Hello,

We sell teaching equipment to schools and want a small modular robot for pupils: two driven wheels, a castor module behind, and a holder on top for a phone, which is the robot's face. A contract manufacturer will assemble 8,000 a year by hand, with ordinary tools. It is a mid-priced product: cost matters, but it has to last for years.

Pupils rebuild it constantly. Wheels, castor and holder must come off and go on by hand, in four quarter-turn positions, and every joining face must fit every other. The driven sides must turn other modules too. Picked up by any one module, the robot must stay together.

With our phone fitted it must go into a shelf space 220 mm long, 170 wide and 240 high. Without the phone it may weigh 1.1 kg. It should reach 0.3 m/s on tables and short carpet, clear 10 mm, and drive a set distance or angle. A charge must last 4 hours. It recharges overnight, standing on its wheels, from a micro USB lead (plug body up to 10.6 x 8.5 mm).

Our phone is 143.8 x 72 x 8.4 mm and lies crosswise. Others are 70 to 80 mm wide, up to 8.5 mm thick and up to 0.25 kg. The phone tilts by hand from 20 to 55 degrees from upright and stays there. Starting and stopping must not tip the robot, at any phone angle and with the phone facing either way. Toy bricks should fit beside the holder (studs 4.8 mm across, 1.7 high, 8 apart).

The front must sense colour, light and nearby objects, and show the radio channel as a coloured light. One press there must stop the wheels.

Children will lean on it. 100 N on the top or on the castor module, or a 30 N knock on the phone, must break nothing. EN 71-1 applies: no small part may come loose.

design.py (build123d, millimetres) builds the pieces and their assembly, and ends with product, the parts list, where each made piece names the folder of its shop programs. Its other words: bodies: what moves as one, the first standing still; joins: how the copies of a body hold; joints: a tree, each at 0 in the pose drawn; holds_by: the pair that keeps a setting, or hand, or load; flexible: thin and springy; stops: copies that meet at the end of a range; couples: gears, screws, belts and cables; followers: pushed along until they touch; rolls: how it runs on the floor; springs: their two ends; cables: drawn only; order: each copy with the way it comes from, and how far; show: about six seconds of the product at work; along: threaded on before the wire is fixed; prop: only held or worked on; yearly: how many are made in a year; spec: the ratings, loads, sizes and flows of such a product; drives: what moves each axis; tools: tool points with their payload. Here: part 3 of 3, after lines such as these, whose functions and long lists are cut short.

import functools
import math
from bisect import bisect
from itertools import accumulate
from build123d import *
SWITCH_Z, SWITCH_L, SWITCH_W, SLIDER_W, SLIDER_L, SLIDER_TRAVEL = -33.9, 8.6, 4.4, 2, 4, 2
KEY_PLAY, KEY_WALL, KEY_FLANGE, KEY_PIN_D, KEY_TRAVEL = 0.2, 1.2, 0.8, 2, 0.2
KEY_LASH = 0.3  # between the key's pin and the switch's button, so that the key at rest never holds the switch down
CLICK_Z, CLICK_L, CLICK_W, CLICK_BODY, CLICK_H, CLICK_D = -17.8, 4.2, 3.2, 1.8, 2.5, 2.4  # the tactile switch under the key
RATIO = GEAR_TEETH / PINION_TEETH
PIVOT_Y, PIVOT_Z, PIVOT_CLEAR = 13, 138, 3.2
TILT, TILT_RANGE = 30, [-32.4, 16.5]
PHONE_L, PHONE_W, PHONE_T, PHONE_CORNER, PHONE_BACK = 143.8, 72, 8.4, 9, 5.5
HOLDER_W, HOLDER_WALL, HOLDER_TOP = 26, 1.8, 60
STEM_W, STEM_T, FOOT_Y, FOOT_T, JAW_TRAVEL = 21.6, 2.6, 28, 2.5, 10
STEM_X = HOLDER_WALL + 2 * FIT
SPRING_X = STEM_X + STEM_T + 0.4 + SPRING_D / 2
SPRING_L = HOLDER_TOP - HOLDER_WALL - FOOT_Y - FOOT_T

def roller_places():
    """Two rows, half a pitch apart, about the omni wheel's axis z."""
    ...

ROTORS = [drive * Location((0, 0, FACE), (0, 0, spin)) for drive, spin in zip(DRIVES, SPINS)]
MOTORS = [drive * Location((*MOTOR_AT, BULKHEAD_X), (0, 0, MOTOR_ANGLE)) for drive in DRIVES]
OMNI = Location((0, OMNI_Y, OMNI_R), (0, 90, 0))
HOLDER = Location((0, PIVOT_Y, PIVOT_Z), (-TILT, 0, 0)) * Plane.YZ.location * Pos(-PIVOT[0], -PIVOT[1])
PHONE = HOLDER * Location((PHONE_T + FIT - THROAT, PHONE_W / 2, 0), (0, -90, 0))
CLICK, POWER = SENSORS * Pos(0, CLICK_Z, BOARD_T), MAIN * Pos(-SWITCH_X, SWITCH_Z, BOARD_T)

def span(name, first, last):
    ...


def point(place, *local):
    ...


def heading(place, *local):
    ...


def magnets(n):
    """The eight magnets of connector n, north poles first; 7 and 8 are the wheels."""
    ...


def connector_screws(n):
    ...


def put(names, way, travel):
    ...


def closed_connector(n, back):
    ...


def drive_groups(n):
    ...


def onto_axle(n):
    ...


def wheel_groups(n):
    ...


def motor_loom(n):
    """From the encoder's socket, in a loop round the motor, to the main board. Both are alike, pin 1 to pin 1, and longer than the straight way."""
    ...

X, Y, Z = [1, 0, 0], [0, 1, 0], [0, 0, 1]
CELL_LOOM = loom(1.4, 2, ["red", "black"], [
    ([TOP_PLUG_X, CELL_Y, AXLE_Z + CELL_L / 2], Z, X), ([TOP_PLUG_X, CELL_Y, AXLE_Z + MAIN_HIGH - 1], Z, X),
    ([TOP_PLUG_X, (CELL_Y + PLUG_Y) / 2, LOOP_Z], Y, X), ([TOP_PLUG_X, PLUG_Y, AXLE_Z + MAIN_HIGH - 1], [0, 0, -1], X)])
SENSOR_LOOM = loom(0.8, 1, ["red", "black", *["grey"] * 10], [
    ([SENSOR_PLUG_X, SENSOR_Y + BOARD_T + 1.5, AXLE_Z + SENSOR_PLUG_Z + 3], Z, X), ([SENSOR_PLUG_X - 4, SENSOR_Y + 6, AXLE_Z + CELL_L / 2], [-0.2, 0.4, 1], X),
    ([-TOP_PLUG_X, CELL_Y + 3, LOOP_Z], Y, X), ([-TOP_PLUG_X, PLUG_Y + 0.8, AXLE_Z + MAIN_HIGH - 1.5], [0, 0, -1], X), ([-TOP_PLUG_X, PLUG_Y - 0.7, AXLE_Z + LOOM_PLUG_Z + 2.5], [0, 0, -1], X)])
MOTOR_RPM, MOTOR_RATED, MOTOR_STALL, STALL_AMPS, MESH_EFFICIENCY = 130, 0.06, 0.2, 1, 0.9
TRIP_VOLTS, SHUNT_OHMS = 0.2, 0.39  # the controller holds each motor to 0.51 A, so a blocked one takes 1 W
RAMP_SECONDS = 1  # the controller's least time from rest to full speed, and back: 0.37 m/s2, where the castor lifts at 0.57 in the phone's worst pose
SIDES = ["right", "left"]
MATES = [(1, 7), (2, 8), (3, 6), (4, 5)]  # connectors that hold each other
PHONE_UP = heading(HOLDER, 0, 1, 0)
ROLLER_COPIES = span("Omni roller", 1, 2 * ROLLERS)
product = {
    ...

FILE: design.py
    "bodies": {
        "body": ["Front shell-1"],
        **{f"{side} wheel": [f"Rotor hub-{n}", f"Connector-{n}", f"Wheel-{n}", f"Tyre-{n}", f"Magnet plate-{n}", *magnets(n), *magnets(6 + n), *connector_screws(n),
                             *span("Bearing outer ring", 2 * n - 1, 2 * n), *span("Wheel screw", 4 * n - 3, 4 * n)] for n, side in enumerate(SIDES, 1)},
        **{f"{side} pinion": [f"Motor shaft-{n}", f"Pinion-{n}"] for n, side in enumerate(SIDES, 1)},
        "castor wheel": ["Omni frame-1"],
        **{f"roller {n}": [copy] for n, copy in enumerate(ROLLER_COPIES, 1)},
        "holder": ["Holder body-1", "Holder cover-1", "Holder screw-1", "Holder screw-2", "Pivot screw-1", "Friction washer-1", "Insert-1", "Jaw pad-1", "Jaw spring-1", "Phone-1", "Phone screen-1"],
        "jaw": ["Sliding jaw-1", "Jaw pad-2"],
        "key": ["Key-1"],
        "key switch": ["Key switch button-1"],
        "power": ["Power switch slider-1"],
    },

    "joins": [
        ["Sensor window-1", "Front shell-1", "glue"], ["Light guide-1", "Front shell-1", "glue"], ["Charging bay-1", "Rear shell-1", "glue"],
        ["Key switch body-1", "Sensor board-1", "solder"], ["Power switch body-1", "Main board-1", "solder"],
        ["Jaw pad-1", "Holder body-1", "glue"], ["Jaw pad-2", "Sliding jaw-1", "glue"],  # self-adhesive
        *[[lens, "Sensor window-1", "glue"] for lens in span("Sensor lens", 1, 3)],
        ["Cell-1", "Foam tape-1", "glue"], ["Foam tape-1", "Main board-1", "glue"],
        *[[magnet, f"Connector-{n}", "glue"] for n in range(1, 7) for magnet in magnets(n)],
        *[[magnet, f"Magnet plate-{n}", "glue"] for n in (1, 2) for magnet in magnets(6 + n)],
        *[[f"Pinion-{n}", f"Motor shaft-{n}", "press"] for n in (1, 2)],  # the flat drives it; bulkhead and hub shut it in
        *[[f"Bearing outer ring-{k}", f"Rotor hub-{(k + 1) // 2}", "press"] for k in range(1, 5)],
        *[[magnets(a)[k], magnets(b)[4 + -k % 4], "magnet"] for pair in MATES for a, b in (pair, pair[::-1]) for k in range(4)],  # 14 N a pair
        *[[f"Tyre-{n}", f"Wheel-{n}", "press"] for n in (1, 2)],  # stretched on
        ["Insert-1", "Holder body-1", "press"],  # melted in
        ["Pivot screw-1", "Insert-1", "glue"],  # thread lock that a driver can undo
    ],
    "joints": [
        *[{"name": f"{side} wheel", "type": "hinge", "on": "body", "moves": f"{side} wheel", "at": point(rotor, 0, 0, 0), "axis": X} for side, rotor in zip(SIDES, ROTORS)],
        *[{"name": f"{side} pinion", "type": "hinge", "on": "body", "moves": f"{side} pinion", "at": point(motor, 0, 0, 0), "axis": X} for side, motor in zip(SIDES, MOTORS)],
        {"name": "castor wheel", "type": "hinge", "on": "body", "moves": "castor wheel", "at": point(OMNI, 0, 0, 0), "axis": X},
        *[{"name": f"roller {n}", "type": "hinge", "on": "castor wheel", "moves": f"roller {n}", "at": point(OMNI * at, 0, 0, 0), "axis": heading(OMNI * at, 0, 0, 1)} for n, at in enumerate(roller_places(), 1)],
        {"name": "tilt", "type": "hinge", "on": "body", "moves": "holder", "at": [0, PIVOT_Y, PIVOT_Z], "axis": X, "range": TILT_RANGE, "holds_by": ["Friction washer-1", "Cap lid-1"]},
        # The range starts at this phone; without it the jaw closes 6 mm more, onto the holder's top
        {"name": "jaw", "type": "slide", "on": "holder", "moves": "jaw", "at": point(HOLDER, STEM_X + STEM_T / 2, HOLDER_TOP, 0), "axis": PHONE_UP, "range": [0, JAW_TRAVEL]},
        {"name": "key", "type": "slide", "on": "body", "moves": "key", "at": point(CLICK, 0, 0, CLICK_H + KEY_LASH), "axis": Y, "range": [0, KEY_LASH + KEY_TRAVEL]},
        {"name": "key switch", "type": "slide", "on": "body", "moves": "key switch", "at": point(CLICK, 0, 0, CLICK_H), "axis": Y, "range": [0, KEY_TRAVEL]},  # its dome returns button and key
        {"name": "power", "type": "slide", "on": "body", "moves": "power", "at": point(POWER, 0, -SWITCH_W / 4, SWITCH_W / 2), "axis": heading(POWER, 1, 0, 0), "range": [0, SLIDER_TRAVEL]},  # from on to off
    ],
    "stops": [
        {"joint": "tilt", "at": TILT_RANGE[0], "between": ["Holder body-1", "Cap lid-1"]},
        {"joint": "tilt", "at": TILT_RANGE[1], "between": ["Holder body-1", "Cap lid-1"]},
        {"joint": "jaw", "at": 0, "between": ["Jaw pad-2", "Phone-1"]},
        {"joint": "jaw", "at": JAW_TRAVEL, "between": ["Sliding jaw-1", "Holder body-1"]},
        {"joint": "key", "at": 0, "between": ["Key-1", "Sensor window-1"]},
        {"joint": "key switch", "at": KEY_TRAVEL, "between": ["Key switch button-1", "Key switch body-1"]},
        *[{"joint": "power", "at": end, "between": ["Power switch slider-1", "Power switch body-1"]} for end in (0, SLIDER_TRAVEL)],
    ],
    "couples": [{"follows": f"{side} pinion", "drive": f"{side} wheel", "ratio": -RATIO, "between": [f"Pinion-{n}", f"Rotor hub-{n}"]} for n, side in enumerate(SIDES, 1)],
    "followers": [{"joint": "key switch", "between": ["Key switch button-1", "Key-1"], "toward": -1}],
    "drives": [{"joint": f"{side} wheel", "by": [f"Motor-{n}", f"Motor shaft-{n}"], "rated": round(MOTOR_RATED * RATIO * MESH_EFFICIENCY, 3),
                "peak": round(MOTOR_STALL * TRIP_VOLTS / SHUNT_OHMS / STALL_AMPS * RATIO * MESH_EFFICIENCY, 3), "speed": 6 * MOTOR_RPM / RATIO,
                "ramp_seconds": RAMP_SECONDS, "brake": False} for n, side in enumerate(SIDES, 1)],
    "tools": [{"on": "Holder body-1", "at": point(PHONE, 0, 0, PHONE_T / 2), "payload_kg": 0.25}],
    "rolls": {"along": [0, -1, 0], "wheels": [["right wheel", "Tyre-1"], ["left wheel", "Tyre-2"], ["castor wheel", *ROLLER_COPIES]]},
    "springs": [{"copy": "Jaw spring-1", "from": ["jaw", point(HOLDER, SPRING_X, FOOT_Y + FOOT_T, 0)], "to": ["holder", point(HOLDER, SPRING_X, FOOT_Y + FOOT_T + SPRING_L, 0)]}],
    # Rails: VBAT, the cell on J2 behind a 2 A resettable fuse, 3.7 V 1.6 A at most. VSW, VBAT behind the power switch's transistor, feeds the logic.
    # VBUS, from a USB charger, 5 V 1 A: 0.29 A to the charger, the rest to VSYS. VSYS, 0.6 A, from VBUS or else from VSW: the lamp shows the charge with the switch off too.
    # VM, 1 A, from VBAT through a transistor of its own and a diode, clamped at 9 V: wheels that are pushed by hand feed neither cell nor logic.
    # +3V3 from VSYS, 0.05 A: radio and encoders. +5V, stepped up from VSYS, 0.35 A: the sensor board's lamps, which the controller dims to a fifth, and its own 3.3 V regulator.
    # Right and left motor: a bridge of four MOSFETs each. One input high drives, both low coast, both high brake; the controller reads each bridge's
    # shunt and ends the pulse at 0.51 A. Six-core looms on J3 and J4, pinned alike, carry the Hall encoders to the radio module too.
    # Every change of speed, a stop or a reversal too, follows the ramp.
    # Colour and proximity sensors, infrared link, headlights, RGB lamps and key: the radio module's pins, by the twelve-core loom on J5.
    # The key is the stop button as well: it turns VM's transistor off, as the power switch does, and the wheels coast to rest.
    # The controller then keeps them stopped until a program is started anew.
    "cables": [*motor_loom(1), *motor_loom(2), *CELL_LOOM, *SENSOR_LOOM],
    "order": [
        *drive_groups(1), *drive_groups(2), *wheel_groups(1), *wheel_groups(2),
        {"group": "drives", "steps": [{"put": ["Axle-1"]}, *onto_axle(1), *onto_axle(2)]},
        *closed_connector(3, "Connector plate-1"), *closed_connector(4, "Connector plate-2"), *closed_connector(5, "Connector plate-3"), *closed_connector(6, "Cap lid-1"),
        {"group": "window", "steps": [{"put": ["Sensor window-1"]}, put(span("Sensor lens", 1, 3), [0, -1, 0], 6)]},
        {"group": "key switch", "steps": [{"put": ["Key switch body-1", "Key switch button-1"]}]},
        {"group": "sensor board", "steps": [{"put": ["Sensor board-1"]}, put("@key switch", [0, -1, 0], 5), put(span("Sensor boot", 1, 3), [0, -1, 0], 5)]},
        {"group": "power switch", "steps": [{"put": ["Power switch body-1", "Power switch slider-1"]}]},
        {"group": "main board", "steps": [{"put": ["Main board-1"]}, put("@power switch", Y, 5), put("Foam tape-1", [0, -1, 0], 5), put("Cell-1", [0, -1, 0], 5)]},
        {"group": "rear", "steps": [{"put": ["Rear shell-1"]}, put("@closed connector 4", [0, -1, 0], 70), put("Charging bay-1", [0, -1, 0], 45)]},
        {"group": "omni wheel", "steps": [{"put": ["Omni frame-1", *ROLLER_COPIES]}, put("Castor pin-1", X, 35)]},
        {"group": "castor", "steps": [{"put": ["Castor bottom-1"]}, put("@omni wheel", Z, 70), put("@closed connector 5", Z, 75), put("Castor top-1", Z, 65), put(span("Castor screw", 1, 4), [0, 0, -1], 65)]},
        {"group": "jaw", "steps": [{"put": ["Sliding jaw-1"]}, put("Jaw pad-2", heading(HOLDER, 0, -1, 0), 8)]},
        {"group": "holder", "steps": [{"put": ["Holder body-1"]}, put("Jaw pad-1", PHONE_UP, 8), put("Insert-1", [-1, 0, 0], 10), put("@jaw", [-1, 0, 0], 30), put("Jaw spring-1", [-1, 0, 0], 20)]},
        {"group": "cap", "steps": [{"put": ["@closed connector 6"]}, put("@holder", Z, 30), put("Friction washer-1", [-1, 0, 0], 12), put("Holder cover-1", [-1, 0, 0], 18),
                                   put(span("Holder screw", 1, 2), [-1, 0, 0], 22), put("Pivot screw-1", [-1, 0, 0], 25)]},
        {"group": "phone", "steps": [{"put": ["Phone-1", "Phone screen-1"]}]},
        {"put": ["Front shell-1"]},
        put("@window", Y, 45), put("Light guide-1", Y, 45), put("Key-1", Y, 45), put("@sensor board", Y, 45), put(span("Sensor board screw", 1, 2), Y, 40),
        put("@main board", Y, 25), put(span("Main board screw", 1, 4), Y, 20),
        put("@drives", Y, 60), put("@closed connector 3", Y, 80),  # the motors are plugged in between these two
        put("@rear", Y, 45), put(span("Shell screw", 1, 4), Y, 65),
        put("@wheel 1", X, 25), put("@wheel 2", [-1, 0, 0], 25), put("@castor", Y, 25), put("@cap", Z, 25),
        put("@phone", X, 90),  # in use the jaw is lifted and the phone laid in from the front
    ],
    "show": [
        {"move": {"roll": 260}, "seconds": 1.8},
        {"light": True, "seconds": 0.4},
        {"move": {"tilt": 15}, "seconds": 0.8},
        {"move": {"tilt": -15}, "seconds": 0.9},
        {"move": {"roll": 0, "tilt": 0}, "seconds": 2},
    ],
    "spec": {"grams": 1120, "volts": 3.7, "run_hours": 4, "size": [201, 168, 201], "ramp_seconds": RAMP_SECONDS,
             "loads": [{"on": "Castor top-1", "newtons": 100}, {"on": "Cap lid-1", "newtons": 100}, {"on": "Holder body-1", "newtons": 30, "way": Y}]},  # a child leans on it, or knocks the phone
}
